Subject: Indoor robot for research labs

Hello,

We are a start-up that writes mapping and coverage software. Research groups need a mobile robot to run it on: a wheeled base with a frame for sensors. The first ten must be with partner labs in four months, then we expect 40 a year. Aim for €6,500 each, assembled, without the sensors and computer, which we supply.

It works indoors on smooth floors, with 10 mm door sills and 1:12 ramps, at 1 m/s, with up to 20 kg of the users' equipment on its deck. It has to pass between bench legs 550 mm apart and under benches 900 mm high, and turn on the spot in a 900 mm aisle. Two people lift it, so 55 kg at most without payload.

We supply:
- a 12 V lidar, 109 mm across and 82 high, with a central 1/4-20 thread and two 4.05 mm pin holes 88 apart in its base
- a depth camera, 98 x 23 x 28 mm, two M4 threads 75 apart
- a stereo camera, 171 x 34 x 34 mm, two M4 threads 50 apart
- a computer, 104 x 100 x 72 mm, four M4 threads at 84 x 80, 19 V, 60 W.

The lidar needs a clear level view all round, at least 600 mm over the floor. Taken off and put back, it must return to its heading within 0.1 degree.

The robot should run five hours at an average of 100 W. Our chargers give 29.2 V and 10 A, for 25.6 V packs. Changing the battery mustn't mean dismantling the robot.

A stop button, in a standard 22 mm panel hole (IEC 60947-5-1), must halt it within 0.5 m on the level and hold it on a ramp, while the computer stays on. A robot with a flat battery must be free to push, without tools.

Regards

The designer's answer:

**Six wheels on an uneven floor**

The aisle settles the layout. A base 460 wide and 690 long with 55 mm corners sweeps a 788 mm circle if it turns about its middle. Two driven wheels near one end with a single caster would always stand firmly and need no springs. But with the axle 100 mm from that end, the far corners sweep 1.24 m. So the driven wheels go in the middle, with two casters at each end. The robot steers by the difference of the wheel speeds.

Six wheels need suspension. The caster swivels are 588 apart, so at the foot or crest of a 1:12 ramp the middle is out by 294/12/2 = 12.2 mm. I give the drive wheels 16 mm each way.

From the sizes I estimate 41 kg. A second sum, piece by piece, gives 46.9 kg, and I use that heavier figure for the loads: 460 N empty and 656 N with payload. I also take 2 g jolts on what is strapped down, and a 100 N slap on the stop button.

The casters decide the sill. A 50 mm roller meeting a 10 mm step needs a push of 20/15 = 1.33 times its load. The drive springs must therefore take load off the casters and put it on the tyres, where it also gives grip. A spring of 2.83 N/mm, pressed from 122 to 86 mm, gives 102 N. With the drive's own weight the two tyres carry 280 N and the casters 180 N. For 20 kg the spring caps are screwed down 22 mm, and the tyres carry 404 N. With the payload centred 100 mm behind the axle and the robot reversing, the rear casters hold about 181 N. The sill then takes 241 N, and at friction 0.6 the tyres grip with 243 N.

I weigh a swinging arm against a vertical slide. The arm is cheaper. But with its pivot at axle height and 100 mm away, a pull of 121 N a wheel at the sill adds or removes 109 N of tyre load, depending on direction. That is over half of the 202 N on the tyre. The slide doesn't do this.

Each drive slides on two hardened 12 mm shafts, 92 apart. Each shaft runs in two bought linear bearings at 77 mm centres. The wheel's middle is 42 mm outside the shafts, so standing laden each bearing takes 202 x 42/77/2 = 55 N. For a sill at full speed I estimate 450 N, against a catalogue rating of 660 N. That needs testing.

The bearings with their spacer and shoulder, the rubber buffer and pad, and the travel add up to 213 mm of shaft. The casters put the floor pan at 70 mm over the floor, which is too high for the drives, so its middle drops by 32. The shafts' spigots stand in reamed holes in the pan and in a tower plate above. Both are 3 mm S355, reamed in one jig, as these holes set the toe. The plate's cross tie lets the opposite tilts of the two overhung wheels cancel.

**Driving, stopping and being pushed**

A 180 mm wheel at 120 rpm gives 1.13 m/s. On the ramp the laden robot needs 55 N, accelerating at 1 m/s² takes 67 N, and I allow 13 N for rolling: 135 N, or 6.1 N m a wheel. A 100 W brushless motor gives 0.32 N m x 25 x 85% = 6.8 N m through its planetary gearhead, and I rate it at 6.5. The sill takes about 11 N m, within the 15 N m peak.

The gearhead's output bearings are rated for 1,000 N of wheel load, so the wheel sits straight on its shaft. A separate axle with bearing housings would add turned and milled parts, and the price aim speaks against it. The two carriers are milled from 6061. Castings would need a pattern and still the same bores.

Spring-applied brakes of 0.25 N m on the motors give 6.25 N m a wheel, 139 N in all. That stays under the 168 N grip of the empty robot, so on the level the tyres don't skid. Laden, 66.9 kg x 1.13²/2 = 43 J over 139 N is 0.31 m, and the spinning motors and wheels add about 0.02 m. The stop button opens a safety loop that drops the contactor, disables the driver and closes the brakes. The computer has its own fused branch and stays on.

Closed brakes would strand a flat robot. A knob at the rear therefore pulls both brake levers through Bowden cables, and locks when drawn. Its first 2 mm open a switch in the safety loop, so the robot can't drive with its brakes released by hand.

**Battery, shell and sensor frame**

The chargers call for a 25.6 V lithium iron phosphate pack. 20 Ah would last 5.1 hours at 100 W when new, and less than five as it ages. I take 25 Ah: 640 Wh, or 6.4 hours, and still five at 500/640 = 78% of its capacity. That costs 1.3 kg and 41 mm of length. It lies low behind the axle and slides out through a hatch in the rear bulkhead.

A moulded shell would look smoother, but its tools would delay the first ten and burden 40 a year. I use sheet that is laser-cut and folded: 1.5 mm 5052 side covers, 2 mm bulkheads and 3 mm end panels. The deck is 4 mm. As a strip 460 wide over the 450 mm between its ribs, it carries 200 N at 18 MPa and sags about 2 mm. Two white lines, still to be added to the model, are to be painted across it, 100 mm before and behind the axle, to bound the place for the middle of the load.

A single mast for the lidar would stand in the middle of the payload deck. I choose a gantry instead: two 5 mm side plates joined by slotted aluminium profile. The uprights beside each opening add up to 205 mm of width. Over 334 mm of free height they give about 96 N/mm sideways, so with rigid joints a 50 N push moves the lidar about 0.5 mm. The foot screws pass through the deck into steel ribs on profile posts.

The lidar stands on a milled 8 mm plate with a round dowel and a diamond pin. The play in its 4.05 mm holes lets it turn by 0.06/88 rad, or 0.04 degree, to either side. Its screw stands over the 20 mm gap between the two profiles, where a key reaches it from below with the plate in place. Over a profile, the screw could be reached only with the plate off, and the plate's slot nuts have 0.2 mm of play each way, 55 mm from the middle, which lets it turn by 0.2 degree to either side. The depth camera sits on the front of that plate, the stereo camera in front of the profile below it. A toy duck is stuck on top of the lidar.

**Leads and order of work**

The electronics share one plate at the front. Leads to the sprung motors bow upward for slack. Sensor leads run down inside one gantry plate.

Casters, shafts and bench-built drives go on the pan first, then posts, springs and tower plate. With the spring caps run right up and the wheels hanging, the springs are 2 mm slack, so the plate is laid on by hand. Battery mounts, electronics, posts, ribs and bulkheads follow, then deck, gantry, covers, battery and end panels. Each side cover comes off with four screws and opens the wheel, the spring cap and one side of the electronics.

**Check against the brief**

The model doesn't yet have three things that are needed before release: it still has the 50 mm rollers, and it lacks the deck's white lines and the way to set the spring caps through the deck.

- Bench legs, benches, aisle: met, at 460 wide, 805 high with the duck, or 815 on 60 mm rollers, and a 788 mm circle.
- Mass: 41 to 47 kg by estimate; to be tested on a scale.
- Speed: met, 1.13 m/s at rated motor speed.
- Ramp: met by calculation; the brakes hold 139 N against 55 N.
- Sill with 20 kg: missed as a general promise. By calculation it works only with the caps screwed down for the payload and the load centred within 100 mm of the axle, and even then 241 N against 243 N of grip leaves no margin. With the caps at the empty setting the laden robot drives, stops and climbs ramps, but doesn't crawl over the sill. So this need stays open. Before release the casters need 60 mm rollers. The step then takes 22.4/20 = 1.12 times the rear casters' load, or 1.12 x 181 = 203 N. But they raise the body by 10 mm while the drives stay down, so the drop of the floor pan, the battery's mounts and the leads have to be worked out anew. The casters must also move inward, as the larger rollers, turned outward, would stand 2 mm past the sides. And the spring caps must be settable through the deck: how a key gets past the tower plate to each cap and its lock nut has to be worked out.
- Stop within 0.5 m: about 0.3 m laden plus the brakes' closing time; to be tested.
- Computer on after a stop: met. Stop button: met, 22.3 mm hole.
- Pushing when flat: the knob frees both brakes without power or tools; the push that the gearheads need is to be tested.
- Five hours: met by calculation, 6.4 with a new battery and five down to 78% of its capacity; to be tested.
- Charger: met. The charge socket is a 15 A one, as hours at the limit of a 10 A socket can overheat worn contacts.
- Battery change: met. It takes four panel screws, the plug and two thumb screws.
- Lidar view: met for level beams, 714 mm up. Beams that slope down are cut off by the side plates, from about 4 degrees toward the front corners, and straight ahead by the depth camera, from about 9 degrees.
- Lidar heading: met by calculation. The pins bring the lidar back within 2 x 0.04 = 0.08 degree, as its plate stays on the gantry. If the plate itself is taken off, the heading has to be calibrated again.
- Supplied cameras and computer: met, on their own threads.
- Power for the computer and sensors: met. One converter gives 19 V x 5 A = 95 W for the computer's 60 W and the two cameras, which it feeds by USB; another gives the lidar its 12 V, at up to 3 A.
- Price: not costed; parts and assembly hours have to be added up against the €6,500 before release. Folded sheet, sawn profile and wheels on the gearhead shafts serve it.
- Ten in four months: no piece needs a mould or die; delivery of bought parts is to be confirmed.

design.py (build123d, millimetres) builds the pieces and their assembly, and ends with product, the parts list, where each made piece names the folder of its shop programs. Its other words: bodies: what moves as one, the first standing still; joins: how the copies of a body hold; joints: a tree, each at 0 in the pose drawn; after: joints that move first; holds_by: the pair that keeps a setting, or hand, or load; stops: copies that meet at the end of a range; couples: gears, screws, belts and cables; followers: pushed along until they touch; rolls: how it runs on the floor; springs: their two ends; cables: drawn only; order: each copy with the way it comes from, and how far; show: about six seconds of the product at work; along: threaded on before the wire is fixed; in_place: wound, tied or threaded where it sits; carries: the load of its use; yearly: how many are made in a year; spec: the ratings, loads, sizes and flows of such a product; drives: what moves each axis; tools: tool points with their payload; unit: two parts of one bought reducer or screw. Part 1 of 3:

FILE: design.py
"""Differential-drive research robot with a sensor gantry. The front is -y, the robot's left is +x."""
import math

from build123d import *


# ---------------------------------------------------------------- holes and fasteners
CLEAR = {3: 3.4, 4: 4.5, 5: 5.5, 6: 6.6, 8: 9, 10: 11, 12: 12.3, 16: 16.5}
PITCH = {3: 0.5, 4: 0.7, 5: 0.8, 6: 1, 8: 1.25, 10: 1.5}
THIN_NUT = {6: (10, 3), 10: (16, 5), 12: (18, 6), 16: (24, 8)}  # ISO 4035: across flats, height
CLINCH = {4: (5.4, 7.9, 2), 5: (6.4, 8.7, 2), 6: (8.7, 11, 4)}  # shank, body, height
STANDOFF_D = {3: 4.2, 4: 7.1}
SUNK = {5: 11.2, 6: 13.44, 8: 16}  # ISO 10642 heads; M8 is DIN 7991, which leaves a land in 5 mm plate
RELIEF = 1.5  # slot beside a flange that ends inside its blank

# ---------------------------------------------------------------- shell and deck
BASE_W, BASE_L, CORNER_R = 460, 690, 55
SKIRT_Z, DECK_Z, DECK_T = 57.5, 274, 4
SHELL_TOP = DECK_Z - DECK_T
SHELL_H = SHELL_TOP - SKIRT_Z
SEAM_X, SEAM_GAP = 149, 0.5
COVER_T = 1.5
COVER_LIP_Y, COVER_TOP_LIP, COVER_LOW_LIP = 280, 34, 16  # lips
COVER_END, COVER_END_LOW, COVER_END_STEP = 25, 11, 24  # end flange, cut back beside the floor pan
COVER_PEG_Y, COVER_PEG_Z, PEG_HOLE = 329, (100, 245), 5
COVER_SCREW_X, COVER_SCREW_Y, COVER_TAB, COVER_STANDOFF = 205, 220, (20, 40), 14  # tabs under the floor pan
PANEL_T = 3
TONGUE_Z, TONGUE_ROOT, TONGUE_TIP, TONGUE_R = 32, 96, 70, 20
RECESS_W, RECESS_H, RECESS_Z, RECESS_R = 144, 102, 197, 12
PANEL_SCREW_Z = (256, 126)
FRONT_SCREWS = [(x, z) for x in (-84, 84) for z in PANEL_SCREW_Z][:3]  # the network coupler's screw holds the fourth corner
REAR_SCREWS = [(x, z) for x in (-134, 134) for z in PANEL_SCREW_Z]
SWITCH_HOLE = 22.3  # IEC 60947-5-1
STOP_AT, SELECTOR_AT, SOCKETS_AT = (-44, 178), (0, 178), [(49, 220), (49, 175)]
PANEL_PARTS = [STOP_AT, SELECTOR_AT, *SOCKETS_AT]
STOP_TRAVEL, SELECTOR_TURN = 4, 90
DECK_END_X, DECK_END_Y, DECK_SIDE_X, DECK_SIDE_Y = 78, 317, 207, 245
GROMMET_AT, GROMMET_HOLE, GROMMET_BORE = (120, -291), 22, 18

# ---------------------------------------------------------------- chassis
PAN_T, PAN_W, PAN_L, PAN_R = 3, 426, 664, 20
WELL_Z, WING_Z, WELL_L = 38, 70, 350  # undersides of the low middle and of the raised ends
WELL_TOP, WING_TOP, PAN_RISE = WELL_Z + PAN_T, WING_Z + PAN_T, WING_Z - WELL_Z
NOTCH_X, NOTCH_L, NOTCH_R = 158, 184, 8
GLAND_AT, GLAND_D, GLAND_L, GLAND_NOTCH = (118, -322), 12, 22, 22  # the network lead's way in, right behind its coupler
BULKHEAD_T, BULKHEAD_SIDE, BULKHEAD_LIP = 2, 22, 34
BULKHEAD_Y = BASE_L / 2 - PANEL_T
BULKHEAD_H, BULKHEAD_CORNER = SHELL_TOP - WING_TOP, 2 * BULKHEAD_T + RELIEF
BULKHEAD_SCREW_X, BULKHEAD_SCREW_Y = (-92, 0, 92), 320
RIB_T, RIB_L, RIB_W, RIB_H = 2, 386, 60, 14
HATCH_W, HATCH_H, HATCH_Z, HATCH_R = 240, 148, 156, 6
POST_X, POST_HEAD_HOLE = 177, 14
POST_L = SHELL_TOP - RIB_T - WING_TOP

# ---------------------------------------------------------------- casters
CASTER_X, CASTER_Y, CASTER_TRAIL, CASTER_D, CASTER_W = 182, 294, 20, 50, 20
CASTER_PLATE, CASTER_PLATE_T, CASTER_HOLES = 56, 2, 42
CASTERS = [(-CASTER_X, -CASTER_Y, 153), (CASTER_X, -CASTER_Y, 200), (-CASTER_X, CASTER_Y, 240), (CASTER_X, CASTER_Y, 180)]  # x, y, way it trails
CASTER_DROP = WING_Z - CASTER_D / 2

# ---------------------------------------------------------------- drive; _X is the distance along the axle from the middle
WHEEL_D, WHEEL_W, TRACK = 180, 40, 370
AXLE_Z = WHEEL_D / 2
RATIO, MOTOR_RPM = 25, 3000
CARRIER_X, CARRIER_T, CARRIER_W, CARRIER_LOW, CARRIER_WALL, SADDLE, SADDLE_R = 126, 34, 122, 29, 8, 48, 9
CARRIER_FACE = CARRIER_X + CARRIER_T
GEARBOX_D, GEARBOX_L, GEARBOX_PILOT, GEARBOX_PCD, GEARBOX_TAP = 60, 66, 40, 52, 10  # 60 mm planetary gearhead flange
POCKET_D = GEARBOX_D + 2
MOTOR_D, MOTOR_L, BRAKE_D, BRAKE_L, ENCODER_D, ENCODER_L = 60, 42, 56, 24, 40, 10
GEARBOX_X = CARRIER_FACE - CARRIER_WALL - GEARBOX_L
MOTOR_X = GEARBOX_X - MOTOR_L
BRAKE_X = MOTOR_X - BRAKE_L
ENCODER_X = BRAKE_X - ENCODER_L
OUTPUT_D, COLLAR_D = 16, 20
HUB_X, HUB_D, HUB_L = 162, 34, 40
OUTPUT_END = HUB_X + HUB_L - 1  # 1 short of the hub's face, so that the end screw clamps the hub on the collar
HUB_KEY = (5, 32, 3, 2.3)  # DIN 6885 A: width, length, depth in the shaft, depth in the hub; 35 MPa on its flank at 15 N m
HUB_KEY_X = (HUB_X + OUTPUT_END) / 2
WHEEL_X = (TRACK - WHEEL_W) / 2
RIM_D, DISH_D, WEB_T, WINDOW_D, WINDOW_PCD, WINDOWS = 160, 150, 8, 36, 96, 6
WASHER_D, WASHER_T = 26, 5
SLIP, PRESS, LEAD_IN, TAP_DEPTH = 0.03, 0.03, 0.5, 16

# ---------------------------------------------------------------- suspension
TRAVEL, SILL = 16, 10  # the foot or crest of a 1:12 ramp takes 12.2 of the travel
GUIDE_D, GUIDE_PITCH, BUSH_D, BUSH_L = 12, 92, 21, 57  # LM12LUU, two on each shaft
BUSH_SEAT = BUSH_D + 0.03  # room for retaining compound; a press would close the ball tracks
SPACER_D, SPACER_WALL, SPACER_L, BUSH_SHOULDER = 20, 2, 20, 3
BUSH_Z, BUSH_PITCH, BUSH_STACK = AXLE_Z - CARRIER_LOW, BUSH_L + SPACER_L, 2 * BUSH_L + SPACER_L
CARRIER_HIGH = BUSH_STACK + BUSH_SHOULDER - CARRIER_LOW
GUIDE_X = CARRIER_X + CARRIER_T / 2
SPIGOT_D, SPIGOT_L, SPIGOT_LEAD, GUIDE_FLATS, GUIDE_FLATS_L = 8, 2.5, 0.5, 10, 8  # each end of a shaft stands in an H7 hole
GUIDE_CLEAR, SEAT_D, SEAT_DEPTH = 13, 31, 11
BUFFER_D, BUFFER_H, PAD_T, DROOP_PAD_D = 25, 40, 4, 26
TOWER_Z = AXLE_Z + CARRIER_HIGH + BUFFER_H + TRAVEL  # underside of the tower plate
TOWER_T, TOWER_L, TOWER_POST_PITCH, TOWER_TIE, TOWER_R = 3, 188, 158, 30, 8
TOWER_TOP, GUIDE_L = TOWER_Z + TOWER_T, TOWER_Z - WELL_TOP
SPRING_D, SPRING_WIRE, SPRING_COILS, SPRING_FREE, SPRING_L = 30, 2.8, 11, 122, 86  # 2.83 N/mm, 102 N as set for the empty robot
SPRING_Z = AXLE_Z + SADDLE - SEAT_DEPTH
SPRING_TOP = SPRING_Z + SPRING_L
PRELOAD_D, PRELOAD_L, PRELOAD_TRAVEL = 10, 80, 22  # the cap's way down for the full payload, and up to let the spring go slack
SPRING_CAP_PILOT, SPRING_CAP_FLANGE, SPRING_CAP_H = (24, 8), 3, 9
PRELOAD_Z = SPRING_TOP - PRELOAD_TRAVEL - SPRING_CAP_PILOT[1]  # the bolt's head, which stops the cap

# ---------------------------------------------------------------- brake release; _IN is the depth behind the rear bulkhead's outer face
RELEASE_Z, RELEASE_TRAVEL, RELEASE_BARREL, RELEASE_ROD, RELEASE_KNOB, RELEASE_HOLE = 248, 12, (16, 16), 8, 30, 34
RELEASE_T, RELEASE_W, RELEASE_ABOVE, RELEASE_BELOW, RELEASE_END_IN = 2, 64, 19.5, 16, 53
YOKE, YOKE_IN, YOKE_HOLE, ROD_END_IN = (52, 14, 3), 30, 3, 41
WIRE_D, WIRE_X, WIRE_HOLE, SHEATH_D, SHEATH_SEAT, NIPPLE = 1.5, 21, 2.5, 5, 5, 6
ADJUSTER_IN, ADJUSTER_L, ADJUSTER_HEAD = 42, 20, 10
INTERLOCK_BARREL, INTERLOCK_L, INTERLOCK_TRAVEL = (10, 8), 20, 2
LEVER_R, LEVER_Z, LEVER_T, LEVER_RING, LEVER_EYE, LEVER_LUG = 38, 19, 3, 44, 6, (20, 28)  # on the brake
LEVER_TURN = round(math.degrees(RELEASE_TRAVEL / LEVER_R))

# ---------------------------------------------------------------- battery and electrics
BATTERY, BATTERY_FRONT = (180, 206, 120), 48  # it lies with its lid toward the hatch
BATTERY_REAR = BATTERY_FRONT + BATTERY[1]
HANDLE_SPAN, HANDLE_ROOM, HANDLE_BAR = 112, 48, (12, 20)
BATTERY_PLUG_AT, BATTERY_PLUG, BATTERY_NOSE = (58, 98), (38, 18, 40), (30, 12, 12)  # x, and the height over the battery's underside
TRAY_T, TRAY_H, TRAY_END, TRAY_PILLAR_L = 2, 25, 336, 40
TRAY_Y, TRAY_Z = BATTERY_FRONT - TRAY_T, WELL_TOP + TRAY_PILLAR_L
TRAY_W, TRAY_L, TRAY_CORNER, TRAY_FOOT_L = BATTERY[0] + 8, TRAY_END - TRAY_Y, 2 * TRAY_T + RELIEF, TRAY_Z - WING_TOP
TRAY_SCREW_X, TRAY_SCREW_Y, TRAY_PAD_MARGIN = 65, (75, 250), 5
BATTERY_Z = TRAY_Z + TRAY_T + PAD_T  # 5 over the hatch's sill
BATTERY_TOP = BATTERY_Z + BATTERY[2]
STRAP_T, STRAP_W, STRAP_Y, STRAP_SPAN, STRAP_L, STRAP_SCREW_X, STRAP_GAP = 2, 40, 123, 228, 276, 128, 2
FOAM, FOAM_X, FOAM_Z, FOAM_SQUEEZE = (36, 36, 10), 60, 24, 1.8
STRAP_H = BATTERY_TOP + STRAP_GAP + FOAM[2] - WELL_TOP
CLAMP_T, CLAMP, CLAMP_SCREW_X, CLAMP_SCREW_Y = 2, (170, 49, 44), 45, 296  # width, foot, height
CLAMP_Y = BATTERY_REAR + FOAM[2] - FOAM_SQUEEZE
FUSE_AT = (112, 255)
PLATE_T, PLATE_W, PLATE_L, PLATE_Y, PLATE_LIP, PLATE_STANDOFF = 2, 316, 220, -206, 14, 18
PLATE_Z = WING_Z + PLATE_STANDOFF
PLATE_TOP = PLATE_Z + PLATE_T
PLATE_SCREWS = [(s * x, y) for s in (-1, 1) for x, y in ((145, -231), (58, -192), (58, -300))]
EAR_T, EAR_PITCH, DRIVER_GRID = 3, 70, (108, 60)
DRIVER_AT, INTERFACE_AT, CONTACTOR_AT, DIODE_AT, RESISTOR_AT = (0, -140), (105, -140), (105, -210), (105, -287), (105, -305)
CONVERTERS_AT, FUSE_BLOCK_AT = [(-105, -130), (-105, -194)], (-105, -272)
BOARD_AT, BOARD_W, BOARD_L, BOARD_T, BOARD_GRID, BOARD_STANDOFF = (0, -245), 110, 80, 1.6, (100, 70), 10
BOARD_Z, BOARD_R, BOARD_HOLE = PLATE_Z + BOARD_STANDOFF, 3, 3.2
BOARD_PLUGS = {"supply": (-46, 8), "stop": (-46, -14), "driver": (-26, 32), "right brake": (-9, 32), "left brake": (7, 32), "coil": (26, 32),
               "precharge": (46, 12), "charge": (36, -30), "release": (-40, 32), "usb": (53, -14)}
LEAD_PITCH, LEAD_CLIP_X = 7, 92  # the battery's three leads lie side by side in two clips

# ---------------------------------------------------------------- gantry
CELL, CORE_D = 30, 6.8  # 30 series profile, 8 mm slot, cores for M8
SLOT = [(4.1, 0), (4.1, 2.2), (8.25, 2.2), (8.25, 5), (4.25, 9)]  # half a slot: across, deep
VOID = [(9, 4.25), (4.5, 8.75), (4.5, 12.8)]  # a quarter of the hollow between two cells
PROFILE_R = 2
RAIL_L, RAIL_TAP, SIDE_T = 364, 20, 5
SIDE_FRONT, SIDE_REAR, SIDE_FRONT_H, SIDE_REAR_H, SIDE_R = -280, 240, 416, 394, 16
OPENING_Y, OPENING_Z, OPENING_R = (-150, 165), (52, 297), 8
FOOT_RAIL_Y, HOLD_DOWN_X, HOLD_DOWN_BORE = (-245, 205), 156, 11
BRIDGE_Y, BRIDGE_Z = (-35, 75), 653
BRIDGE_TOP, BRIDGE_FRONT = BRIDGE_Z + CELL / 2, BRIDGE_Y[0] - 1.5 * CELL
TOP_RAIL_AT, SPARE_RAIL_AT = (195, 625), (-230, 630)
CLEAT_FOOT, CLEAT_H, CLEAT_T, CLEAT_L, CLEAT_SCREW_H = 40, 25, 3, 56, 12

# ---------------------------------------------------------------- sensors and computer
LIDAR_D, LIDAR_Y, LIDAR_BASE_H, LIDAR_WINDOW_H, LIDAR_CAP_H = 109, 20, 16, 44, 22  # its screw stands over the gap between the bridge rails
LIDAR_FOOT_H, LIDAR_LID_H = 4, 3.5
LIDAR_PLATE, LIDAR_PLATE_Y = (130, 140, 8), 10
LIDAR_Z = BRIDGE_TOP + LIDAR_PLATE[2]
LIDAR_TOP = LIDAR_Z + LIDAR_BASE_H + LIDAR_WINDOW_H + LIDAR_CAP_H
LIDAR_SCREWS = [(x, y) for x in (-55, 55) for y in (BRIDGE_Y[0], BRIDGE_Y[1] - CELL)]
TRIPOD_D, TRIPOD_CLEAR, TRIPOD_BORE, TRIPOD_SINK, DOWEL_D, DOWEL_PITCH = 6.35, 6.8, 12, 4, 4, 88  # 1/4-20 UNC sensor mount
DOWEL_HOLE = DOWEL_D - 0.02
DOWEL_L, DOWEL_SEAT = 10, 6
DIAMOND_D, DIAMOND_LAND, DIAMOND_W = 3.98, 0.8, 3  # the head of the second pin
STEREO, STEREO_R, STEREO_LENS_X, STEREO_LENS_D, STEREO_SCREW_X, STEREO_USB_X = (171, 34, 34), 13, 68, 26, 25, -55
STEREO_BRACKET_T, STEREO_BRACKET = 3, (80, 32, 29)  # width, foot, height
STEREO_Y = BRIDGE_FRONT - 2 * STEREO_BRACKET_T
DEPTH, DEPTH_BASELINE, DEPTH_Z, DEPTH_SCREW_Z = (98, 23, 28), 75, 683, 688
DEPTH_BRACKET_T, DEPTH_BRACKET, DEPTH_FOOT_X, DEPTH_FOOT_Y = 2, (90, 16, 19), 22, -51.5
DEPTH_Y = LIDAR_PLATE_Y - LIDAR_PLATE[1] / 2 - DEPTH_BRACKET_T
COMPUTER, COMPUTER_AT, COMPUTER_GRID = (104, 100, 72), (-56, -68), (84, 80)
CASE_SCREW_X, CASE_SCREW_Z, CASE_SCREW_D, SEAM = 39, 33, 5.5, 0.6
PORTS = {"depth": (-32, 42), "power": (-34, 25), "board": (-32, 9), "data": (-6, 30), "network": (-6, 11)}  # y, z on the computer's side
CAMERA_PORT, AERIALS, PLUG_L = (40, 12), [(-41, 25), (-41, 13)], 33
INLINE_AT, INLINE_TURN, INLINE_D, INLINE_L, INLINE_BOOT = (40, -307), -20, 16, (42, 56), 12
COUPLER_AT, COUPLER_SCREW_AT, COUPLER_EAR = (105, -353, 85), (92, 100), 3.5
CLIPS_AT, POST_CLIP_AT, CLIP_H = [(224, 380), (224, 540)], (-237, 150), 8
TIE_D, TIE_W, TIE_MOUNT = 16, 3.6, (20, 7.5, 10)

UP = (Align.CENTER, Align.CENTER, Align.MIN)
DOWN = (Align.CENTER, Align.CENTER, Align.MAX)


def grid(pitch, at=(0, 0)):
    """The four corners of a rectangle of holes."""
    return [(at[0] + i * pitch[0] / 2, at[1] + j * pitch[1] / 2) for i in (-1, 1) for j in (-1, 1)]


def pair(x, y=0):
    return [(-x, y), (x, y)]


def ring(pcd, count=4, start=45):
    turns = [math.radians(start + 360 * k / count) for k in range(count)]
    return [(pcd / 2 * math.cos(a), pcd / 2 * math.sin(a)) for a in turns]


GUIDES = grid((2 * GUIDE_X, GUIDE_PITCH))
POSTS = [p for y in FOOT_RAIL_Y for p in pair(POST_X, y)]
HOLD_DOWNS = [p for y in FOOT_RAIL_Y for p in grid((2 * HOLD_DOWN_X, CELL), (0, y))]
CASTER_SCREWS = [p for x, y, _ in CASTERS for p in grid((CASTER_HOLES, CASTER_HOLES), (x, y))]
TOWER_POSTS = grid((2 * GUIDE_X, TOWER_POST_PITCH))
SPRINGS = pair(GUIDE_X)[::-1]
TRAY_PILLARS, TRAY_FEET = (pair(TRAY_SCREW_X, y) for y in TRAY_SCREW_Y)
CLAMP_SCREWS = pair(CLAMP_SCREW_X, CLAMP_SCREW_Y)
FUSE_SCREWS = [(FUSE_AT[0], FUSE_AT[1] + s * EAR_PITCH / 2) for s in (-1, 1)]
STRAP_SCREWS = pair(STRAP_SCREW_X, STRAP_Y)
WELL_NUTS = TRAY_PILLARS + STRAP_SCREWS
COVER_SCREWS = grid((2 * COVER_SCREW_X, 2 * COVER_SCREW_Y))
BULKHEAD_SCREWS = [(x, s * BULKHEAD_SCREW_Y) for s in (-1, 1) for x in BULKHEAD_SCREW_X]
DECK_SCREWS = grid((2 * DECK_END_X, 2 * DECK_END_Y)) + grid((2 * DECK_SIDE_X, 2 * DECK_SIDE_Y))
UNIT_SCREWS = grid(DRIVER_GRID, DRIVER_AT) + [(x + s * EAR_PITCH / 2, y) for x, y in (INTERFACE_AT, CONTACTOR_AT, DIODE_AT, RESISTOR_AT, *CONVERTERS_AT, FUSE_BLOCK_AT) for s in (-1, 1)]
BOARD_SCREWS = grid(BOARD_GRID, BOARD_AT)
COMPUTER_SCREWS = grid(COMPUTER_GRID, COMPUTER_AT)
SIDE_SUNK = [(y + s * CELL / 2, DECK_Z + CELL / 2) for y in FOOT_RAIL_Y for s in (-1, 1)] + [(y + s * CELL, BRIDGE_Z) for y in BRIDGE_Y for s in (-1, 1)]
CLEAT_SCREWS = [(FOOT_RAIL_Y[0] + s * CELL / 2, DECK_Z + CELL + CLEAT_SCREW_H) for s in (-1, 1)]
TOP_RAIL_SCREWS = [(TOP_RAIL_AT[0] + s * CELL / 2, TOP_RAIL_AT[1]) for s in (-1, 1)]
FOOT_BORES, BRIDGE_BORES = grid((2 * HOLD_DOWN_X, CELL)), [(-HOLD_DOWN_X, 0), (-HOLD_DOWN_X, CELL)]  # along the rail, across it
SPARE_HOLES = [(SPARE_RAIL_AT[0] + s * CELL / 2, SPARE_RAIL_AT[1]) for s in (-1, 1)]


# ================================================================ shared sketches
def folded(line, t, radii=None):
    """Section of a folded sheet. line is one face, with square corners; the metal lies to its left. Inside radii are t unless given."""
    points = [Vector(p) for p in line]
    ways = [(b - a).normalized() for a, b in zip(points, points[1:])]
    lefts = [Vector(-w.Y, w.X) * t for w in ways]
    other = [points[0] + lefts[0], *(p + a + b for p, a, b in zip(points[1:], lefts, lefts[1:])), points[-1] + lefts[-1]]
    with BuildSketch() as section:
        with BuildLine():
            Polyline(*points, *other[::-1], close=True)
        make_face()
        for k, r in enumerate(radii or [t] * (len(points) - 2), 1):
            inner, outer = (other[k], points[k]) if ways[k - 1].cross(ways[k]).Z > 0 else (points[k], other[k])
            fillet(section.vertices().sort_by_distance(inner)[0], r)
            fillet(section.vertices().sort_by_distance(outer)[0], r + t)
    return section.sketch


def hat(length, span, height):
    """Line of a bridge with two feet on y = 0; span and height are inside."""
    return [(-length / 2, 0), (-span / 2, 0), (-span / 2, height), (span / 2, height), (span / 2, 0), (length / 2, 0)]


def channel(width, height):
    """Line of a U that stands on y = 0; width and height are outside."""
    return [(-width / 2, height), (-width / 2, 0), (width / 2, 0), (width / 2, height)]


def discs(d, points):
    with BuildSketch() as sketch:
        with Locations(*points):
            Circle(d / 2)
    return sketch.sketch


def turned(outline):
    """Half section (radius, z) for a revolve about z."""
    with BuildSketch(Plane.XZ) as sketch:
        with BuildLine():
            Polyline(*outline, close=True)
        make_face()
    return sketch.sketch


def cores(cells):
    return [((k - (cells - 1) / 2) * CELL, 0) for k in range(cells)]


def profile(cells):
    """Section of the slotted profile, so many cells wide."""
    slot = [(x, CELL / 2 - d) for x, d in SLOT[::-1]] + [(-x, CELL / 2 - d) for x, d in SLOT]
    void = VOID + [(-x, y) for x, y in VOID[::-1]]
    with BuildSketch() as section:
        RectangleRounded(cells * CELL, CELL, PROFILE_R)
        for k, at in enumerate(cores(cells)):
            with Locations(at):
                Circle(CORE_D / 2, mode=Mode.SUBTRACT)
                for turn in [0, 180] + [90] * (k == 0) + [270] * (k == cells - 1):
                    Polygon(*slot, align=None, rotation=turn, mode=Mode.SUBTRACT)
        for at in cores(cells - 1):
            with Locations(at):
                Polygon(*void, *[(-x, -y) for x, y in void], align=None, mode=Mode.SUBTRACT)
    return section.sketch


# ================================================================ chassis
PAN_HOLES = [(CLEAR[6], CASTER_SCREWS), (CLEAR[8], POSTS + TOWER_POSTS), (CLINCH[5][0], WELL_NUTS + TRAY_FEET), (CLINCH[4][0], FUSE_SCREWS), (CLEAR[5], BULKHEAD_SCREWS),
             (STANDOFF_D[4], PLATE_SCREWS + COVER_SCREWS)]
PAN_LINE = [(-PAN_L / 2, PAN_RISE), *channel(WELL_L, PAN_RISE), (PAN_L / 2, PAN_RISE)]
GLAND_HOLES = [(GLAND_AT[0], BULKHEAD_Y + GLAND_AT[1])]
BULKHEAD_PLAN = channel(2 * SEAM_X, BULKHEAD_SIDE)
BULKHEAD_SECTION = [(BULKHEAD_LIP, BULKHEAD_H), (0, BULKHEAD_H), (0, 0), (BULKHEAD_LIP, 0)]
RIB_LINE = [(-x, -y) for x, y in channel(RIB_W, RIB_H)]


def wheel_notches():
    with BuildSketch() as notches:
        with Locations(*pair(NOTCH_X + PAN_W / 4)):
            RectangleRounded(PAN_W / 2, NOTCH_L, NOTCH_R)
    return notches.sketch


def gland_notch():
    """Open to the pan's front edge; y = 0 is the gland's axis."""
    with BuildSketch() as notch:
        SlotCenterPoint((GLAND_AT[0], -GLAND_NOTCH), (GLAND_AT[0], 0), GLAND_NOTCH)
    return notch.sketch


def make_floor_pan():
    with BuildPart() as pan:
        extrude(Plane.YZ * folded(PAN_LINE, PAN_T), amount=PAN_W / 2, both=True)
        fillet([e for e in pan.edges().filter_by(Axis.Z) if abs(e.center().Y) > PAN_L / 2 - 1], PAN_R)
        extrude(wheel_notches(), amount=PAN_T, mode=Mode.SUBTRACT)
        extrude(Pos(0, GLAND_AT[1], PAN_RISE) * gland_notch(), amount=PAN_T, mode=Mode.SUBTRACT)
        for d, points in PAN_HOLES:
            extrude(discs(d, points), amount=PAN_RISE + PAN_T, mode=Mode.SUBTRACT)
        with Locations(*[(x, y, PAN_T) for x, y in GUIDES]):  # reamed in one jig: they set the shafts' pitch and both wheels' toe
            CounterSinkHole(SPIGOT_D / 2, SPIGOT_D / 2 + SPIGOT_LEAD, counter_sink_angle=90)
    return pan.part


def front_openings():
    """Seen from outside; y is the height over the floor."""
    with BuildSketch() as openings:
        for d, points in ((SWITCH_HOLE, PANEL_PARTS), (CLINCH[6][0], FRONT_SCREWS), (CLINCH[4][0], [COUPLER_SCREW_AT])):
            add(discs(d, points))
    return openings.sketch


def rear_openings():
    """The battery slides straight out of its tray through the hatch, with room for fingers at both sides and above."""
    with BuildSketch() as openings:
        add(discs(CLINCH[6][0], REAR_SCREWS))
        add(discs(CLEAR[RELEASE_BARREL[0]], [(0, RELEASE_Z)]))
        with Locations((0, HATCH_Z)):
            RectangleRounded(HATCH_W, HATCH_H, HATCH_R)
    return openings.sketch


def make_bulkhead(openings, glands=()):
    """The web's outer face is y = 0."""
    t, corner = BULKHEAD_T, BULKHEAD_CORNER
    with BuildPart() as bulkhead:
        extrude(Plane.XY.offset(corner) * folded(BULKHEAD_PLAN, t), amount=BULKHEAD_H - 2 * corner, dir=(0, 0, 1))
        extrude(Plane.YZ * folded(BULKHEAD_SECTION, t), amount=SEAM_X - corner, both=True)
        extrude(Plane.XZ.shift_origin((0, 0, -WING_TOP)) * openings, amount=-t, mode=Mode.SUBTRACT)
        extrude(Plane.YZ * discs(PEG_HOLE, [(BULKHEAD_Y - COVER_PEG_Y, z - WING_TOP) for z in COVER_PEG_Z]), amount=SEAM_X, both=True, mode=Mode.SUBTRACT)
        extrude(discs(CLINCH[5][0], [(x, BULKHEAD_Y - BULKHEAD_SCREW_Y) for x in BULKHEAD_SCREW_X]), amount=t, mode=Mode.SUBTRACT)
        extrude(Plane.XY.offset(BULKHEAD_H) * discs(CLINCH[5][0], pair(DECK_END_X, BULKHEAD_Y - DECK_END_Y)), amount=-t, mode=Mode.SUBTRACT)
        if glands:
            extrude(discs(CLEAR[GLAND_D], glands), amount=t, mode=Mode.SUBTRACT)
    return bulkhead.part


def make_front_bulkhead():
    """Its web shows as the floor of the switch recess."""
    return make_bulkhead(front_openings(), GLAND_HOLES)


def make_rear_bulkhead():
    return make_bulkhead(rear_openings())


def make_deck_rib():
    with BuildPart() as rib:
        extrude(Plane.YZ * folded(RIB_LINE, RIB_T), amount=RIB_L / 2, both=True)
        with Locations(*pair(POST_X)):
            Hole(CLEAR[8] / 2)
        with GridLocations(2 * HOLD_DOWN_X, CELL, 2, 2):
            Hole(CLINCH[6][0] / 2)
    return rib.part


def make_rail(cells, length, tapped, bores=()):
    """A length of profile along z with the listed cores tapped M8 at both ends, and counterbored holes from its +y face."""
    with BuildPart() as rail:
        extrude(profile(cells), amount=length / 2, both=True)
        for end in (1, -1):
            extrude(Plane.XY.offset(end * length / 2) * discs(8, tapped), amount=-end * RAIL_TAP, mode=Mode.SUBTRACT)
        for along, across in bores:
            with Locations(Plane.ZX.shift_origin((across, 0, along)).offset(CELL / 2)):
                CounterBoreHole(CLEAR[6] / 2, HOLD_DOWN_BORE / 2, SLOT[-1][1])
    return rail.part


def make_post():
    return make_rail(1, POST_L, cores(1))


# ================================================================ shell
COVER_HALF = [(BASE_W / 2, BASE_L / 2), (SEAM_X, BASE_L / 2), (SEAM_X, BASE_L / 2 - COVER_END)]
COVER_PLAN = [(x, -y) for x, y in COVER_HALF[::-1]] + COVER_HALF
COVER_RADII = [COVER_T, CORNER_R - COVER_T, CORNER_R - COVER_T, COVER_T]
COVER_LIPS = [(BASE_W / 2 - COVER_LOW_LIP, 0), (BASE_W / 2, 0), (BASE_W / 2, SHELL_H), (BASE_W / 2 - COVER_TOP_LIP, SHELL_H)]


def make_side_cover():
    """The cover on the +x side; z = 0 is the skirt's edge. With two screws out above and two below, it pulls off its pegs sideways."""
    t, x = COVER_T, BASE_W / 2
    with BuildPart() as cover:
        extrude(folded(COVER_PLAN, t, COVER_RADII), amount=SHELL_H, dir=(0, 0, 1))
        with Locations((x, 0, 0), (x, 0, SHELL_H)):
            Box(4 * t, 2 * (COVER_LIP_Y + RELIEF), 2 * (2 * t + RELIEF), mode=Mode.SUBTRACT)
        extrude(Plane.XZ * folded(COVER_LIPS, t), amount=COVER_LIP_Y, both=True)
        with Locations((SEAM_X, 0, 0)):
            Box(4 * t, BASE_L - 2 * COVER_END_LOW, COVER_END_STEP, align=UP, mode=Mode.SUBTRACT)
        with BuildSketch():
            with Locations(*[(x - COVER_LOW_LIP, s * COVER_SCREW_Y) for s in (-1, 1)]):
                Rectangle(*COVER_TAB, align=(Align.MAX, Align.CENTER))
            with Locations(*COVER_SCREWS[2:]):
                Circle(CLEAR[5] / 2, mode=Mode.SUBTRACT)
        extrude(amount=t)
        pegs = [(s * COVER_PEG_Y, z - SKIRT_Z) for s in (-1, 1) for z in COVER_PEG_Z]
        extrude(Plane.YZ.offset(SEAM_X) * discs(4, pegs), amount=t, mode=Mode.SUBTRACT)
        extrude(Plane.XY.offset(SHELL_H) * discs(CLINCH[5][0], [(DECK_SIDE_X, s * DECK_SIDE_Y) for s in (-1, 1)]), amount=-t, mode=Mode.SUBTRACT)
    return cover.part


def panel_outline(front):
    """An end panel seen from outside; y is the height over the floor."""
    half = [(TONGUE_TIP, TONGUE_Z), (TONGUE_ROOT, SKIRT_Z), (SEAM_X - SEAM_GAP, SKIRT_Z), (SEAM_X - SEAM_GAP, SHELL_TOP)]
    with BuildSketch() as panel:
        Polygon(*half, *[(-x, y) for x, y in half[::-1]], align=None)
        fillet([v for v in panel.vertices() if abs(v.X) <= TONGUE_ROOT], TONGUE_R)
        with Locations(*(FRONT_SCREWS if front else REAR_SCREWS)):
            Circle(CLEAR[6] / 2, mode=Mode.SUBTRACT)
        if front:
            with Locations((0, RECESS_Z)):
                RectangleRounded(RECESS_W, RECESS_H, RECESS_R, mode=Mode.SUBTRACT)
            with Locations(COUPLER_SCREW_AT):
                Circle(CLEAR[4] / 2, mode=Mode.SUBTRACT)
        else:
            with Locations((0, RELEASE_Z)):  # the panel comes off over the release knob
                Circle(RELEASE_HOLE / 2, mode=Mode.SUBTRACT)
    return panel.sketch


def make_front_panel():
    with BuildPart() as panel:
        extrude(panel_outline(front=True), amount=PANEL_T)
    return panel.part


def make_rear_panel():
    with BuildPart() as panel:
        extrude(panel_outline(front=False), amount=PANEL_T)
    return panel.part


def deck_outline():
    with BuildSketch() as deck:
        RectangleRounded(BASE_W, BASE_L, CORNER_R)
        for d, points in ((CLEAR[6], HOLD_DOWNS), (POST_HEAD_HOLE, POSTS), (CLEAR[4], COMPUTER_SCREWS), (GROMMET_HOLE, [GROMMET_AT])):
            with Locations(*points):
                Circle(d / 2, mode=Mode.SUBTRACT)
    return deck.sketch


def make_deck():
    with BuildPart() as deck:
        extrude(deck_outline(), amount=DECK_T)
        with Locations(*[(x, y, DECK_T) for x, y in DECK_SCREWS]):
            CounterSinkHole(CLEAR[5] / 2, SUNK[5] / 2, counter_sink_angle=90)
    return deck.part


# ================================================================ gantry
def side_outline():
    """A gantry plate; x runs toward the rear, y is the height over the deck."""
    with BuildSketch() as side:
        Polygon((SIDE_FRONT, 0), (SIDE_REAR, 0), (SIDE_REAR, SIDE_REAR_H), (SIDE_FRONT, SIDE_FRONT_H), align=None)
        fillet([v for v in side.vertices() if v.Y > 1], SIDE_R)
        fillet([v for v in side.vertices() if v.Y < 1], PROFILE_R)
        with Locations((sum(OPENING_Y) / 2, sum(OPENING_Z) / 2)):
            RectangleRounded(OPENING_Y[1] - OPENING_Y[0], OPENING_Z[1] - OPENING_Z[0], OPENING_R, mode=Mode.SUBTRACT)
        with Locations(*[(y, z - DECK_Z) for y, z in CLEAT_SCREWS + TOP_RAIL_SCREWS + SPARE_HOLES]):
            Circle(CLEAR[8] / 2, mode=Mode.SUBTRACT)
    return side.sketch


def make_left_plate():
    with BuildPart() as plate:
        extrude(side_outline(), amount=SIDE_T)
        with Locations(*[(y, z - DECK_Z, SIDE_T) for y, z in SIDE_SUNK]):
            CounterSinkHole(CLEAR[8] / 2, SUNK[8] / 2, counter_sink_angle=90)
    return plate.part


def make_right_plate():
    with BuildPart() as plate:
        add(make_left_plate())
        mirror(about=Plane.XY, mode=Mode.REPLACE)
    return plate.part


def make_foot_rail():
    return make_rail(2, RAIL_L, cores(2), FOOT_BORES)


def make_top_rail():
    return make_rail(2, RAIL_L, cores(2))


def make_bridge_rail():
    return make_rail(3, RAIL_L, cores(3)[::2], BRIDGE_BORES)


def make_cleat():
    """A length of angle, its corner on the z axis and its foot along x."""
    with BuildPart() as cleat:
        with BuildSketch():
            Rectangle(CLEAT_FOOT, CLEAT_T, align=Align.MIN)
            Rectangle(CLEAT_T, CLEAT_H, align=Align.MIN)
        extrude(amount=CLEAT_L / 2, both=True)
        extrude(Plane.ZX * discs(CLEAR[6], pair(CELL / 2, RAIL_L / 2 - HOLD_DOWN_X)), amount=CLEAT_T, mode=Mode.SUBTRACT)
        extrude(Plane.YZ * discs(CLEAR[8], [(CLEAT_SCREW_H, s * CELL / 2) for s in (-1, 1)]), amount=CLEAT_T, mode=Mode.SUBTRACT)
    return cleat.part


def make_lidar_plate():
    w, length, t = LIDAR_PLATE
    with BuildPart() as plate:
        with BuildSketch():
            RectangleRounded(w, length, PROFILE_R)
        extrude(amount=t)
        with Locations(*[(x, y - LIDAR_PLATE_Y, t) for x, y in LIDAR_SCREWS]):
            CounterSinkHole(CLEAR[5] / 2, SUNK[5] / 2, counter_sink_angle=90)
        with Locations(*pair(DOWEL_PITCH / 2, LIDAR_Y - LIDAR_PLATE_Y)):
            Hole(DOWEL_HOLE / 2)
        with Locations(*pair(DEPTH_FOOT_X, DEPTH_FOOT_Y - LIDAR_PLATE_Y)):
            Hole(4 / 2)
        with Locations(Location((0, LIDAR_Y - LIDAR_PLATE_Y, 0), (180, 0, 0))):
            CounterBoreHole(TRIPOD_CLEAR / 2, TRIPOD_BORE / 2, TRIPOD_SINK)
    return plate.part


def make_angle_bracket(size, t, foot_holes, foot_d, wall_holes=()):
    """A folded angle: its outer corner is the x axis, the foot runs along +y."""
    w, foot, high = size
    with BuildPart() as bracket:
        extrude(Plane.YZ * folded([(0, high), (0, 0), (foot, 0)], t), amount=w / 2, both=True)
        extrude(discs(foot_d, foot_holes), amount=t, mode=Mode.SUBTRACT)
        if wall_holes:
            extrude(Plane.XZ * discs(CLEAR[4], wall_holes), amount=-t, mode=Mode.SUBTRACT)
    return bracket.part


STEREO_HOLES = (pair(STEREO_SCREW_X, BRIDGE_Y[0] - CELL - STEREO_Y), CLEAR[5], pair(STEREO_SCREW_X, CELL / 2 + STEREO_BRACKET_T))
DEPTH_HOLES = (pair(DEPTH_FOOT_X, DEPTH_FOOT_Y - DEPTH_Y), CLEAR[4], pair(DEPTH_BASELINE / 2, DEPTH_SCREW_Z - LIDAR_Z))


def make_stereo_bracket():
    return make_angle_bracket(STEREO_BRACKET, STEREO_BRACKET_T, *STEREO_HOLES)


def make_depth_bracket():
    return make_angle_bracket(DEPTH_BRACKET, DEPTH_BRACKET_T, *DEPTH_HOLES)


# ================================================================ suspension and drive: z runs out along the axle, y is up
def make_tower_post():
    return make_rail(1, GUIDE_L, cores(1))


def tower_outline():
    """An arm over each drive, and a tie between them, in which the tilts of the two overhung wheels cancel."""
    with BuildSketch() as plate:
        with Locations(*SPRINGS):
            RectangleRounded(CARRIER_T, TOWER_L, TOWER_R / 2)
        Rectangle(2 * GUIDE_X, TOWER_TIE)
        fillet([v for v in plate.vertices() if abs(v.Y) < TOWER_TIE], TOWER_R)
        for d, points in ((CLEAR[8], TOWER_POSTS), (CLEAR[PRELOAD_D], SPRINGS)):
            with Locations(*points):
                Circle(d / 2, mode=Mode.SUBTRACT)
    return plate.sketch


def make_tower_plate():
    with BuildPart() as plate:
        extrude(tower_outline(), amount=TOWER_T)
        with Locations(*[Location((x, y, 0), (180, 0, 0)) for x, y in GUIDES]):  # reamed in the floor pan's jig
            CounterSinkHole(SPIGOT_D / 2, SPIGOT_D / 2 + SPIGOT_LEAD, counter_sink_angle=90)
    return plate.part


def make_guide_shaft():
    """z = 0 is its lower shoulder. A spanner holds it by the flats at its top, which stand clear above the bump stop."""
    r, spigot, c, lead = GUIDE_D / 2, (SPIGOT_D - SLIP) / 2, LEAD_IN, SPIGOT_LEAD
    end = [(0, -SPIGOT_L), (spigot - lead, -SPIGOT_L), (spigot, lead - SPIGOT_L), (spigot, 0), (r - c, 0), (r, c)]
    with BuildPart() as shaft:
        revolve(turned(end + [(x, GUIDE_L - z) for x, z in end[::-1]]), Axis.Z)
        with Locations((0, 0, -SPIGOT_L), (0, 0, GUIDE_L + SPIGOT_L - TAP_DEPTH)):
            Cylinder(5 / 2, TAP_DEPTH, align=UP, mode=Mode.SUBTRACT)
        with Locations(*[(0, s * (GUIDE_FLATS / 2 + r), GUIDE_L) for s in (-1, 1)]):
            Box(GUIDE_D, GUIDE_D, GUIDE_FLATS_L, align=DOWN, mode=Mode.SUBTRACT)
    return shaft.part


def make_tube(d, bore, length):
    with BuildPart() as tube:
        Cylinder(d / 2, length, align=UP)
        Hole(bore / 2)
    return tube.part


def make_spring():
    return make_tube(SPRING_D, SPRING_D - 2 * SPRING_WIRE, SPRING_L)


def make_spring_cap():
    """z = 0 bears on the spring. It runs on the preload bolt, and takes the same spanner as its lock nut."""
    pilot, length = SPRING_CAP_PILOT
    with BuildPart() as cap:
        Cylinder(pilot / 2, length, align=DOWN)
        chamfer(cap.edges().sort_by(Axis.Z)[0], 2 * LEAD_IN)
        Cylinder(SPRING_D / 2, SPRING_CAP_FLANGE, align=UP)
        extrude(hexagon(THIN_NUT[PRELOAD_D][0]), amount=SPRING_CAP_H)
        Hole(PRELOAD_D / 2)
    return cap.part


def make_bearing_spacer():
    return make_tube(SPACER_D, SPACER_D - 2 * SPACER_WALL, SPACER_L)


def droop_pad_outline():
    with BuildSketch() as pad:
        Circle(DROOP_PAD_D / 2)
        Circle(GUIDE_CLEAR / 2, mode=Mode.SUBTRACT)
    return pad.sketch


def make_droop_pad():
    with BuildPart() as pad:
        extrude(droop_pad_outline(), amount=PAD_T)
    return pad.part


def make_carrier():
    """The gearbox lies in a pocket that is open below, and is piloted in the wall next to the wheel.
    Each ear has one bore for two linear bearings and their spacer; the spring stands in the saddle between the ears."""
    saddle = Plane((0, SADDLE, CARRIER_T / 2), x_dir=(1, 0, 0), z_dir=(0, 1, 0))
    bottom = Plane((0, -CARRIER_LOW, CARRIER_T / 2), x_dir=(1, 0, 0), z_dir=(0, -1, 0))
    floor = CARRIER_T - CARRIER_WALL
    with BuildPart() as carrier:
        with BuildSketch():
            with Locations((0, CARRIER_HIGH)):
                Rectangle(CARRIER_W, CARRIER_LOW + CARRIER_HIGH, align=(Align.CENTER, Align.MAX))
                RectangleRounded(POCKET_D, 2 * (CARRIER_HIGH - SADDLE), SADDLE_R, mode=Mode.SUBTRACT)
        extrude(amount=CARRIER_T)
        with BuildSketch():
            SlotCenterPoint((0, -CARRIER_LOW), (0, 0), POCKET_D)
        extrude(amount=floor, mode=Mode.SUBTRACT)
        with Locations(Location((0, 0, floor), (180, 0, 0))):
            CounterSinkHole(GEARBOX_PILOT / 2, GEARBOX_PILOT / 2 + LEAD_IN, counter_sink_angle=90)
        with Locations(*ring(GEARBOX_PCD)):
            Hole(CLEAR[5] / 2)
        with Locations(bottom):
            with Locations(*pair(GUIDE_PITCH / 2)):
                CounterBoreHole(GUIDE_CLEAR / 2, BUSH_SEAT / 2, BUSH_STACK)
        chamfer([e for e in carrier.edges().filter_by(GeomType.CIRCLE) if e.arc_center.Y == -CARRIER_LOW], LEAD_IN)
        with Locations(saddle):
            Hole(SEAT_D / 2, SEAT_DEPTH)
        chamfer([e for e in carrier.edges().filter_by(GeomType.CIRCLE) if math.isclose(e.arc_center.Y, SADDLE)], LEAD_IN)
    return carrier.part


def make_hub_washer():
    with BuildPart() as washer:
        Cylinder(WASHER_D / 2, WASHER_T, align=UP)
        chamfer(washer.edges().sort_by(Axis.Z)[-1], LEAD_IN)
        with Locations((0, 0, WASHER_T)):
            CounterSinkHole(CLEAR[6] / 2, SUNK[6] / 2, counter_sink_angle=90)
    return washer.part


# ================================================================ brake release: z runs out of the rear, y is up
RELEASE_SPAN, RELEASE_H = RELEASE_END_IN - BULKHEAD_T, RELEASE_ABOVE + RELEASE_BELOW
RELEASE_WALLS = [[(CLEAR[RELEASE_BARREL[0]], [0])], [(CLEAR[INTERLOCK_BARREL[0]], [0]), (CLEAR[6], [-WIRE_X, WIRE_X])]]  # holes at the bulkhead, and at the far end


def make_release_bracket():
    """A channel, its back on z = 0. The control's nut clamps one wall to the bulkhead, whose top lip keeps it from turning; the other takes the sheaths' thrust."""
    with BuildPart() as bracket:
        extrude(Plane.YZ * folded(channel(RELEASE_SPAN, RELEASE_H), RELEASE_T), amount=RELEASE_W / 2, both=True)
        for way, holes in zip((1, -1), RELEASE_WALLS):
            for d, places in holes:
                extrude(Plane.XZ * discs(d, [(x, RELEASE_ABOVE) for x in places]), amount=way * RELEASE_SPAN, mode=Mode.SUBTRACT)
    return bracket.part


def yoke_outline():
    with BuildSketch() as yoke:
        RectangleRounded(*YOKE[:2], 3)
        Circle(CLEAR[5] / 2, mode=Mode.SUBTRACT)
        with Locations(*pair(WIRE_X)):
            Circle(YOKE_HOLE / 2, mode=Mode.SUBTRACT)
    return yoke.sketch

def make_release_yoke():
    """It draws both brakes' wires at once."""
    with BuildPart() as yoke:
        extrude(yoke_outline(), amount=YOKE[2])
    return yoke.part


# ================================================================ battery and electronics mounts
TRAY_LINE = [(0, TRAY_H), (0, 0), (TRAY_L, 0)]
TRAY_SCREWS, TRAY_NUTS = ([(x, y - TRAY_Y) for x, y in points] for points in (TRAY_PILLARS + TRAY_FEET, CLAMP_SCREWS))
CLAMP_HOLES = ([(x, y - CLAMP_Y) for x, y in CLAMP_SCREWS], CLEAR[5])


def make_battery_tray():
    """A chute from the hatch; y = 0 is the outside of the front wall, which stops the battery."""
    t, corner = TRAY_T, TRAY_CORNER
    with BuildPart() as tray:
        extrude(Plane.XZ.offset(-corner) * folded(channel(TRAY_W, TRAY_H), t), amount=TRAY_L - corner, dir=(0, 1, 0))
        extrude(Plane.YZ * folded(TRAY_LINE, t), amount=TRAY_W / 2 - corner, both=True)
        with Locations(*TRAY_SCREWS):
            Hole(CLEAR[5] / 2)
        with Locations(*TRAY_NUTS):
            Hole(CLINCH[5][0] / 2)
    return tray.part


def tray_pad_outline():
    """The battery slides on it, over the tray's screw heads."""
    with BuildSketch() as pad:
        with Locations((0, TRAY_L / 2)):
            RectangleRounded(BATTERY[0] - 2 * TRAY_PAD_MARGIN, TRAY_L - 2 * TRAY_PAD_MARGIN, 5)
        with Locations(*TRAY_SCREWS):
            Circle(6, mode=Mode.SUBTRACT)
        with Locations(*TRAY_NUTS):
            Circle(CLEAR[6] / 2, mode=Mode.SUBTRACT)
    return pad.sketch


def make_tray_pad():
    with BuildPart() as pad:
        extrude(tray_pad_outline(), amount=PAD_T)
    return pad.part


def strap_pad_outline():
    with BuildSketch() as pad:
        RectangleRounded(*FOAM[:2], 5)
    return pad.sketch


def make_strap_pad():
    with BuildPart() as pad:
        extrude(strap_pad_outline(), amount=FOAM[2])
    return pad.part


STRAP_LINE = hat(STRAP_L, STRAP_SPAN, STRAP_H)


def make_battery_strap():
    """A fixed hoop that keeps the battery from jumping; the battery slides under its pads."""
    with BuildPart() as strap:
        extrude(Plane.XZ * folded(STRAP_LINE, STRAP_T), amount=STRAP_W / 2, both=True)
        with Locations(*pair(STRAP_SCREW_X)):
            Hole(CLEAR[5] / 2)
    return strap.part


def make_battery_clamp():
    """Its pads press the battery against the tray's front wall; two thumb screws just inside the hatch hold it."""
    return make_angle_bracket(CLAMP, CLAMP_T, *CLAMP_HOLES)


PLATE_HOLES = [(d, [(x, y - PLATE_Y) for x, y in points]) for d, points in ((CLEAR[4], PLATE_SCREWS), (CLINCH[4][0], UNIT_SCREWS), (STANDOFF_D[3], BOARD_SCREWS))]


def make_electronics_plate():
    with BuildPart() as plate:
        extrude(Plane.XZ * folded(channel(PLATE_W, PLATE_LIP), PLATE_T), amount=PLATE_L / 2, both=True)
        for d, points in PLATE_HOLES:
            with Locations(*points):
                Hole(d / 2)
    return plate.part


def make_control_board():
    with BuildPart() as board:
        with BuildSketch():
            RectangleRounded(BOARD_W, BOARD_L, BOARD_R)
            with GridLocations(*BOARD_GRID, 2, 2):
                Circle(BOARD_HOLE / 2, mode=Mode.SUBTRACT)
        extrude(amount=BOARD_T)
    return board.part


# ================================================================ bought: fasteners
def hexagon(across_flats):
    with BuildSketch() as sketch:
        RegularPolygon(across_flats / 2, 6, major_radius=False)
    return sketch.sketch


def make_screw(d, length, head, key, top, socket):
    """head: its half section, from the shank outward and up to the top face."""
    tip = min(0.12 * d, 0.6)
    with BuildPart() as screw:
        revolve(turned([(0, -length), (d / 2 - tip, -length), (d / 2, tip - length), *head, (0, top)]), Axis.Z)
        extrude(Plane.XY.offset(top) * hexagon(key), amount=-socket, mode=Mode.SUBTRACT)
    return screw.part


def make_cap_screw(d, length):
    r, key = {5: (4.25, 4), 6: (5, 5), 8: (6.5, 6)}[d]
    return make_screw(d, length, [(d / 2, 0), (r, 0), (r, 0.9 * d), (r - 0.09 * d, d)], key, d, 0.55 * d)


def make_button_screw(d, length):
    r, high, key = {3: (2.85, 1.65, 2), 4: (3.8, 2.2, 2.5), 5: (4.75, 2.75, 3), 6: (5.25, 3.3, 4), TRIPOD_D: (5.5, 3.4, 4)}[d]
    return make_screw(d, length, [(d / 2, 0), (r, 0), (r, 0.15 * high), (0.9 * r, 0.4 * high), (0.7 * r, 0.72 * high), (0.48 * r, high)], key, high, 0.6 * high)


def make_sunk_screw(d, length):
    r = SUNK[d] / 2
    return make_screw(d, length, [(d / 2, d / 2 - r), (r, 0)], {5: 3, 6: 4, 8: 5}[d], 0, 0.4 * d)


def make_flat_screw(d, length):
    return make_screw(d, length, [(d / 2, 0), (6.5, 0), (6.5, 1), (6, 1.5)], 4, 1.5, 3)


def make_shaft_screw():
    return make_screw(5, 12, [(2.5, 0), (5.9, 0), (5.9, 1), (4.4, 1), (3.5, 2.1), (2.3, 2.75)], 3, 2.75, 1.7)


def make_thumb_screw():
    with BuildPart() as screw:
        revolve(turned([(0, -12), (1.9, -12), (2.5, -11.4), (2.5, 0), (5, 0), (5, 7.5), (9.5, 7.5), (10, 8), (10, 11), (9.5, 11.5), (0, 11.5)]), Axis.Z)
    return screw.part


PILLAR_STUD = 6
PILLAR_TAP = {TRAY_PILLAR_L: 7, TRAY_FOOT_L: 5}  # depth of the thread, by length


def make_pillar(length):
    with BuildPart() as pillar:
        extrude(hexagon(8), amount=length)
        Cylinder(5 / 2, PILLAR_STUD, align=DOWN)
        with Locations((0, 0, length)):
            Hole(5 / 2, PILLAR_TAP[length])
    return pillar.part


def make_nut(d, across_flats, high):
    with BuildPart() as nut:
        extrude(hexagon(across_flats), amount=high)
        r, c = across_flats / 2, 0.12 * high
        revolve(turned([(d / 2, 0), (r, 0), (1.16 * r, c), (1.16 * r, high - c), (r, high), (d / 2, high)]), Axis.Z, mode=Mode.INTERSECT)
    return nut.part


def make_thin_nut(d):
    return make_nut(d, *THIN_NUT[d])


def make_lock_nut(d):
    across_flats, metal, high = {5: (8, 4.7, 6.2), 6: (10, 5.2, 7)}[d]
    with BuildPart() as nut:
        add(make_nut(d, across_flats, metal))
        revolve(turned([(d / 2, metal), (0.47 * across_flats, metal), (0.4 * across_flats, high), (d / 2, high)]), Axis.Z)
    return nut.part


def make_preload_bolt():
    r, head = PRELOAD_D / 2, 6.4
    with BuildPart() as bolt:
        add(make_nut(PRELOAD_D, THIN_NUT[PRELOAD_D][0], head))
        revolve(turned([(0, -PRELOAD_L), (r - 0.6, -PRELOAD_L), (r, 0.6 - PRELOAD_L), (r, head), (0, head)]), Axis.Z)
    return bolt.part


def make_clinch_nut(d):
    shank, body, high = CLINCH[d]
    with BuildPart() as nut:
        Cylinder(body / 2, high, align=UP)
        Cylinder(shank / 2, 0.9, align=DOWN)
        Hole(d / 2)
    return nut.part


def make_clinch_stud():
    with BuildPart() as stud:
        Cylinder(4 / 2, 10, align=UP)
        chamfer(stud.edges().sort_by(Axis.Z)[-1], 0.45)
    return stud.part


def make_slot_nut():
    """z = 0 is the profile's face; the nut slides along x."""
    half = [(3.9, -0.6), (3.9, -2.2), (7.8, -2.2), (7.8, -4.9), (4.8, -7.9)]
    with BuildPart() as nut:
        with BuildSketch(Plane.YZ):
            Polygon(*half[::-1], *[(-y, z) for y, z in half], align=None)
        extrude(amount=8, both=True)
        Hole(5 / 2)
    return nut.part


def make_dowel():
    with BuildPart() as dowel:
        Cylinder(DOWEL_D / 2, DOWEL_L, align=UP)
        chamfer(dowel.edges().filter_by(GeomType.CIRCLE), 0.4)
    return dowel.part


def make_diamond_pin():
    """It is pressed in with its lands across the line to the dowel: they set the lidar's heading and leave the pitch of its holes free."""
    r = DIAMOND_D / 2
    half = [(DIAMOND_LAND / 2, -r), (DIAMOND_W / 2, 0), (DIAMOND_LAND / 2, r)]
    with BuildPart() as diamond:
        Cylinder(DOWEL_D / 2, DOWEL_SEAT, align=UP)
        with BuildSketch(Plane.XY.offset(DOWEL_SEAT)):
            Polygon(*half, *[(-x, -y) for x, y in half], align=None)
            Circle(r, mode=Mode.INTERSECT)
        extrude(amount=DOWEL_L - DOWEL_SEAT)
        add(make_dowel(), mode=Mode.INTERSECT)  # a lead-in at each end
    return diamond.part


def make_linear_bearing():
    with BuildPart() as bush:
        add(make_tube(BUSH_D, GUIDE_D + 0.04, BUSH_L))
        chamfer(bush.edges().filter_by(GeomType.CIRCLE).group_by(SortBy.RADIUS)[-1], 2 * LEAD_IN)  # clears the reamer's run-out at the shoulder
        chamfer(bush.edges().filter_by(GeomType.CIRCLE).group_by(SortBy.RADIUS)[0], LEAD_IN)
    return bush.part


def make_bump_stop():
    with BuildPart() as stop:
        add(make_tube(BUFFER_D, GUIDE_CLEAR, BUFFER_H))
        fillet(stop.edges().filter_by(GeomType.CIRCLE).group_by(Axis.Z)[-1].sort_by(SortBy.RADIUS)[-1], 3)
    return stop.part


def make_grommet(sheet):
    bore, r, lip = GROMMET_BORE, GROMMET_HOLE / 2, GROMMET_HOLE / 2 + 2
    with BuildPart() as grommet:
        revolve(turned([(bore / 2, -2), (lip - 1, -2), (lip, 0), (r, 0), (r, sheet), (lip, sheet), (lip - 1, sheet + 2), (bore / 2, sheet + 2)]), Axis.Z)
    return grommet.part


def make_cable_gland():
    r, bore = GLAND_D / 2, 2.8
    with BuildPart() as gland:
        revolve(turned([(0, -8), (r, -8), (r, 5.5), (8.4, 5.5), (8.4, 16), (8, 17), (r, GLAND_L), (0, GLAND_L)]), Axis.Z)
        extrude(hexagon(15), amount=3.5)
        Hole(bore)
    return gland.part


def make_cable_clip():
    with BuildPart() as clip:
        Box(30, 12, CLIP_H, align=UP)
        with Locations((0, 0, CLIP_H / 2)):
            Box(26, 12, CLIP_H - 2, mode=Mode.SUBTRACT)
    return clip.part


def make_cable_tie():
    with BuildPart() as tie:
        Cylinder(TIE_D / 2 + 1.2, TIE_W)
        with Locations((TIE_D / 2 + 3, 0)):
            Box(5, 5, TIE_W)
        with Locations((0, FOOT_RAIL_Y[0] - RIB_W / 2 - GROMMET_AT[1])):
            Box(*TIE_MOUNT, align=(Align.CENTER, Align.MAX, Align.CENTER))
        Hole(TIE_D / 2)
    return tie.part


# ================================================================ bought: gearmotor, wheel and caster
MOTOR_SHAFT, LAST_STAGE = 8, (20, 35)


def make_encoder():
    with BuildPart() as encoder:
        Cylinder(ENCODER_D / 2, ENCODER_L, align=UP)
        with Locations((0, ENCODER_D / 2, ENCODER_L / 2)):
            Box(16, 10, 8)
        with Locations((0, 0, ENCODER_L)):
            Hole(MOTOR_SHAFT / 2 + 0.05, ENCODER_L - 2)
    return encoder.part


def make_brake():
    """Springs close it when its coil is dead. The release cable's sheath stands in its lug."""
    low, high = LEVER_LUG
    with BuildPart() as brake:
        Cylinder(BRAKE_D / 2, BRAKE_L, align=UP)
        chamfer(brake.edges().filter_by(GeomType.CIRCLE), 1)
        with Locations((0, BRAKE_D / 2, BRAKE_L / 2)):
            Box(12, 10, 10)
        with Locations((-LEVER_R - 4.5, low, LEVER_Z)):
            Box(LEVER_R - 6, high - low, 9, align=(Align.MIN, Align.MIN, Align.CENTER))
        with Locations(Plane.ZX.shift_origin((-LEVER_R, 0, LEVER_Z)).offset(high)):
            CounterBoreHole(WIRE_HOLE / 2, SHEATH_D / 2 + 0.1, SHEATH_SEAT, high - low)
        with Locations((0, 0, LEVER_Z - LEVER_T / 2 - 0.1)):
            add(make_tube(BRAKE_D + 1, LEVER_RING - 0.1, LEVER_T + 0.2), mode=Mode.SUBTRACT)
        Hole(MOTOR_SHAFT / 2 + 0.05)
    return brake.part
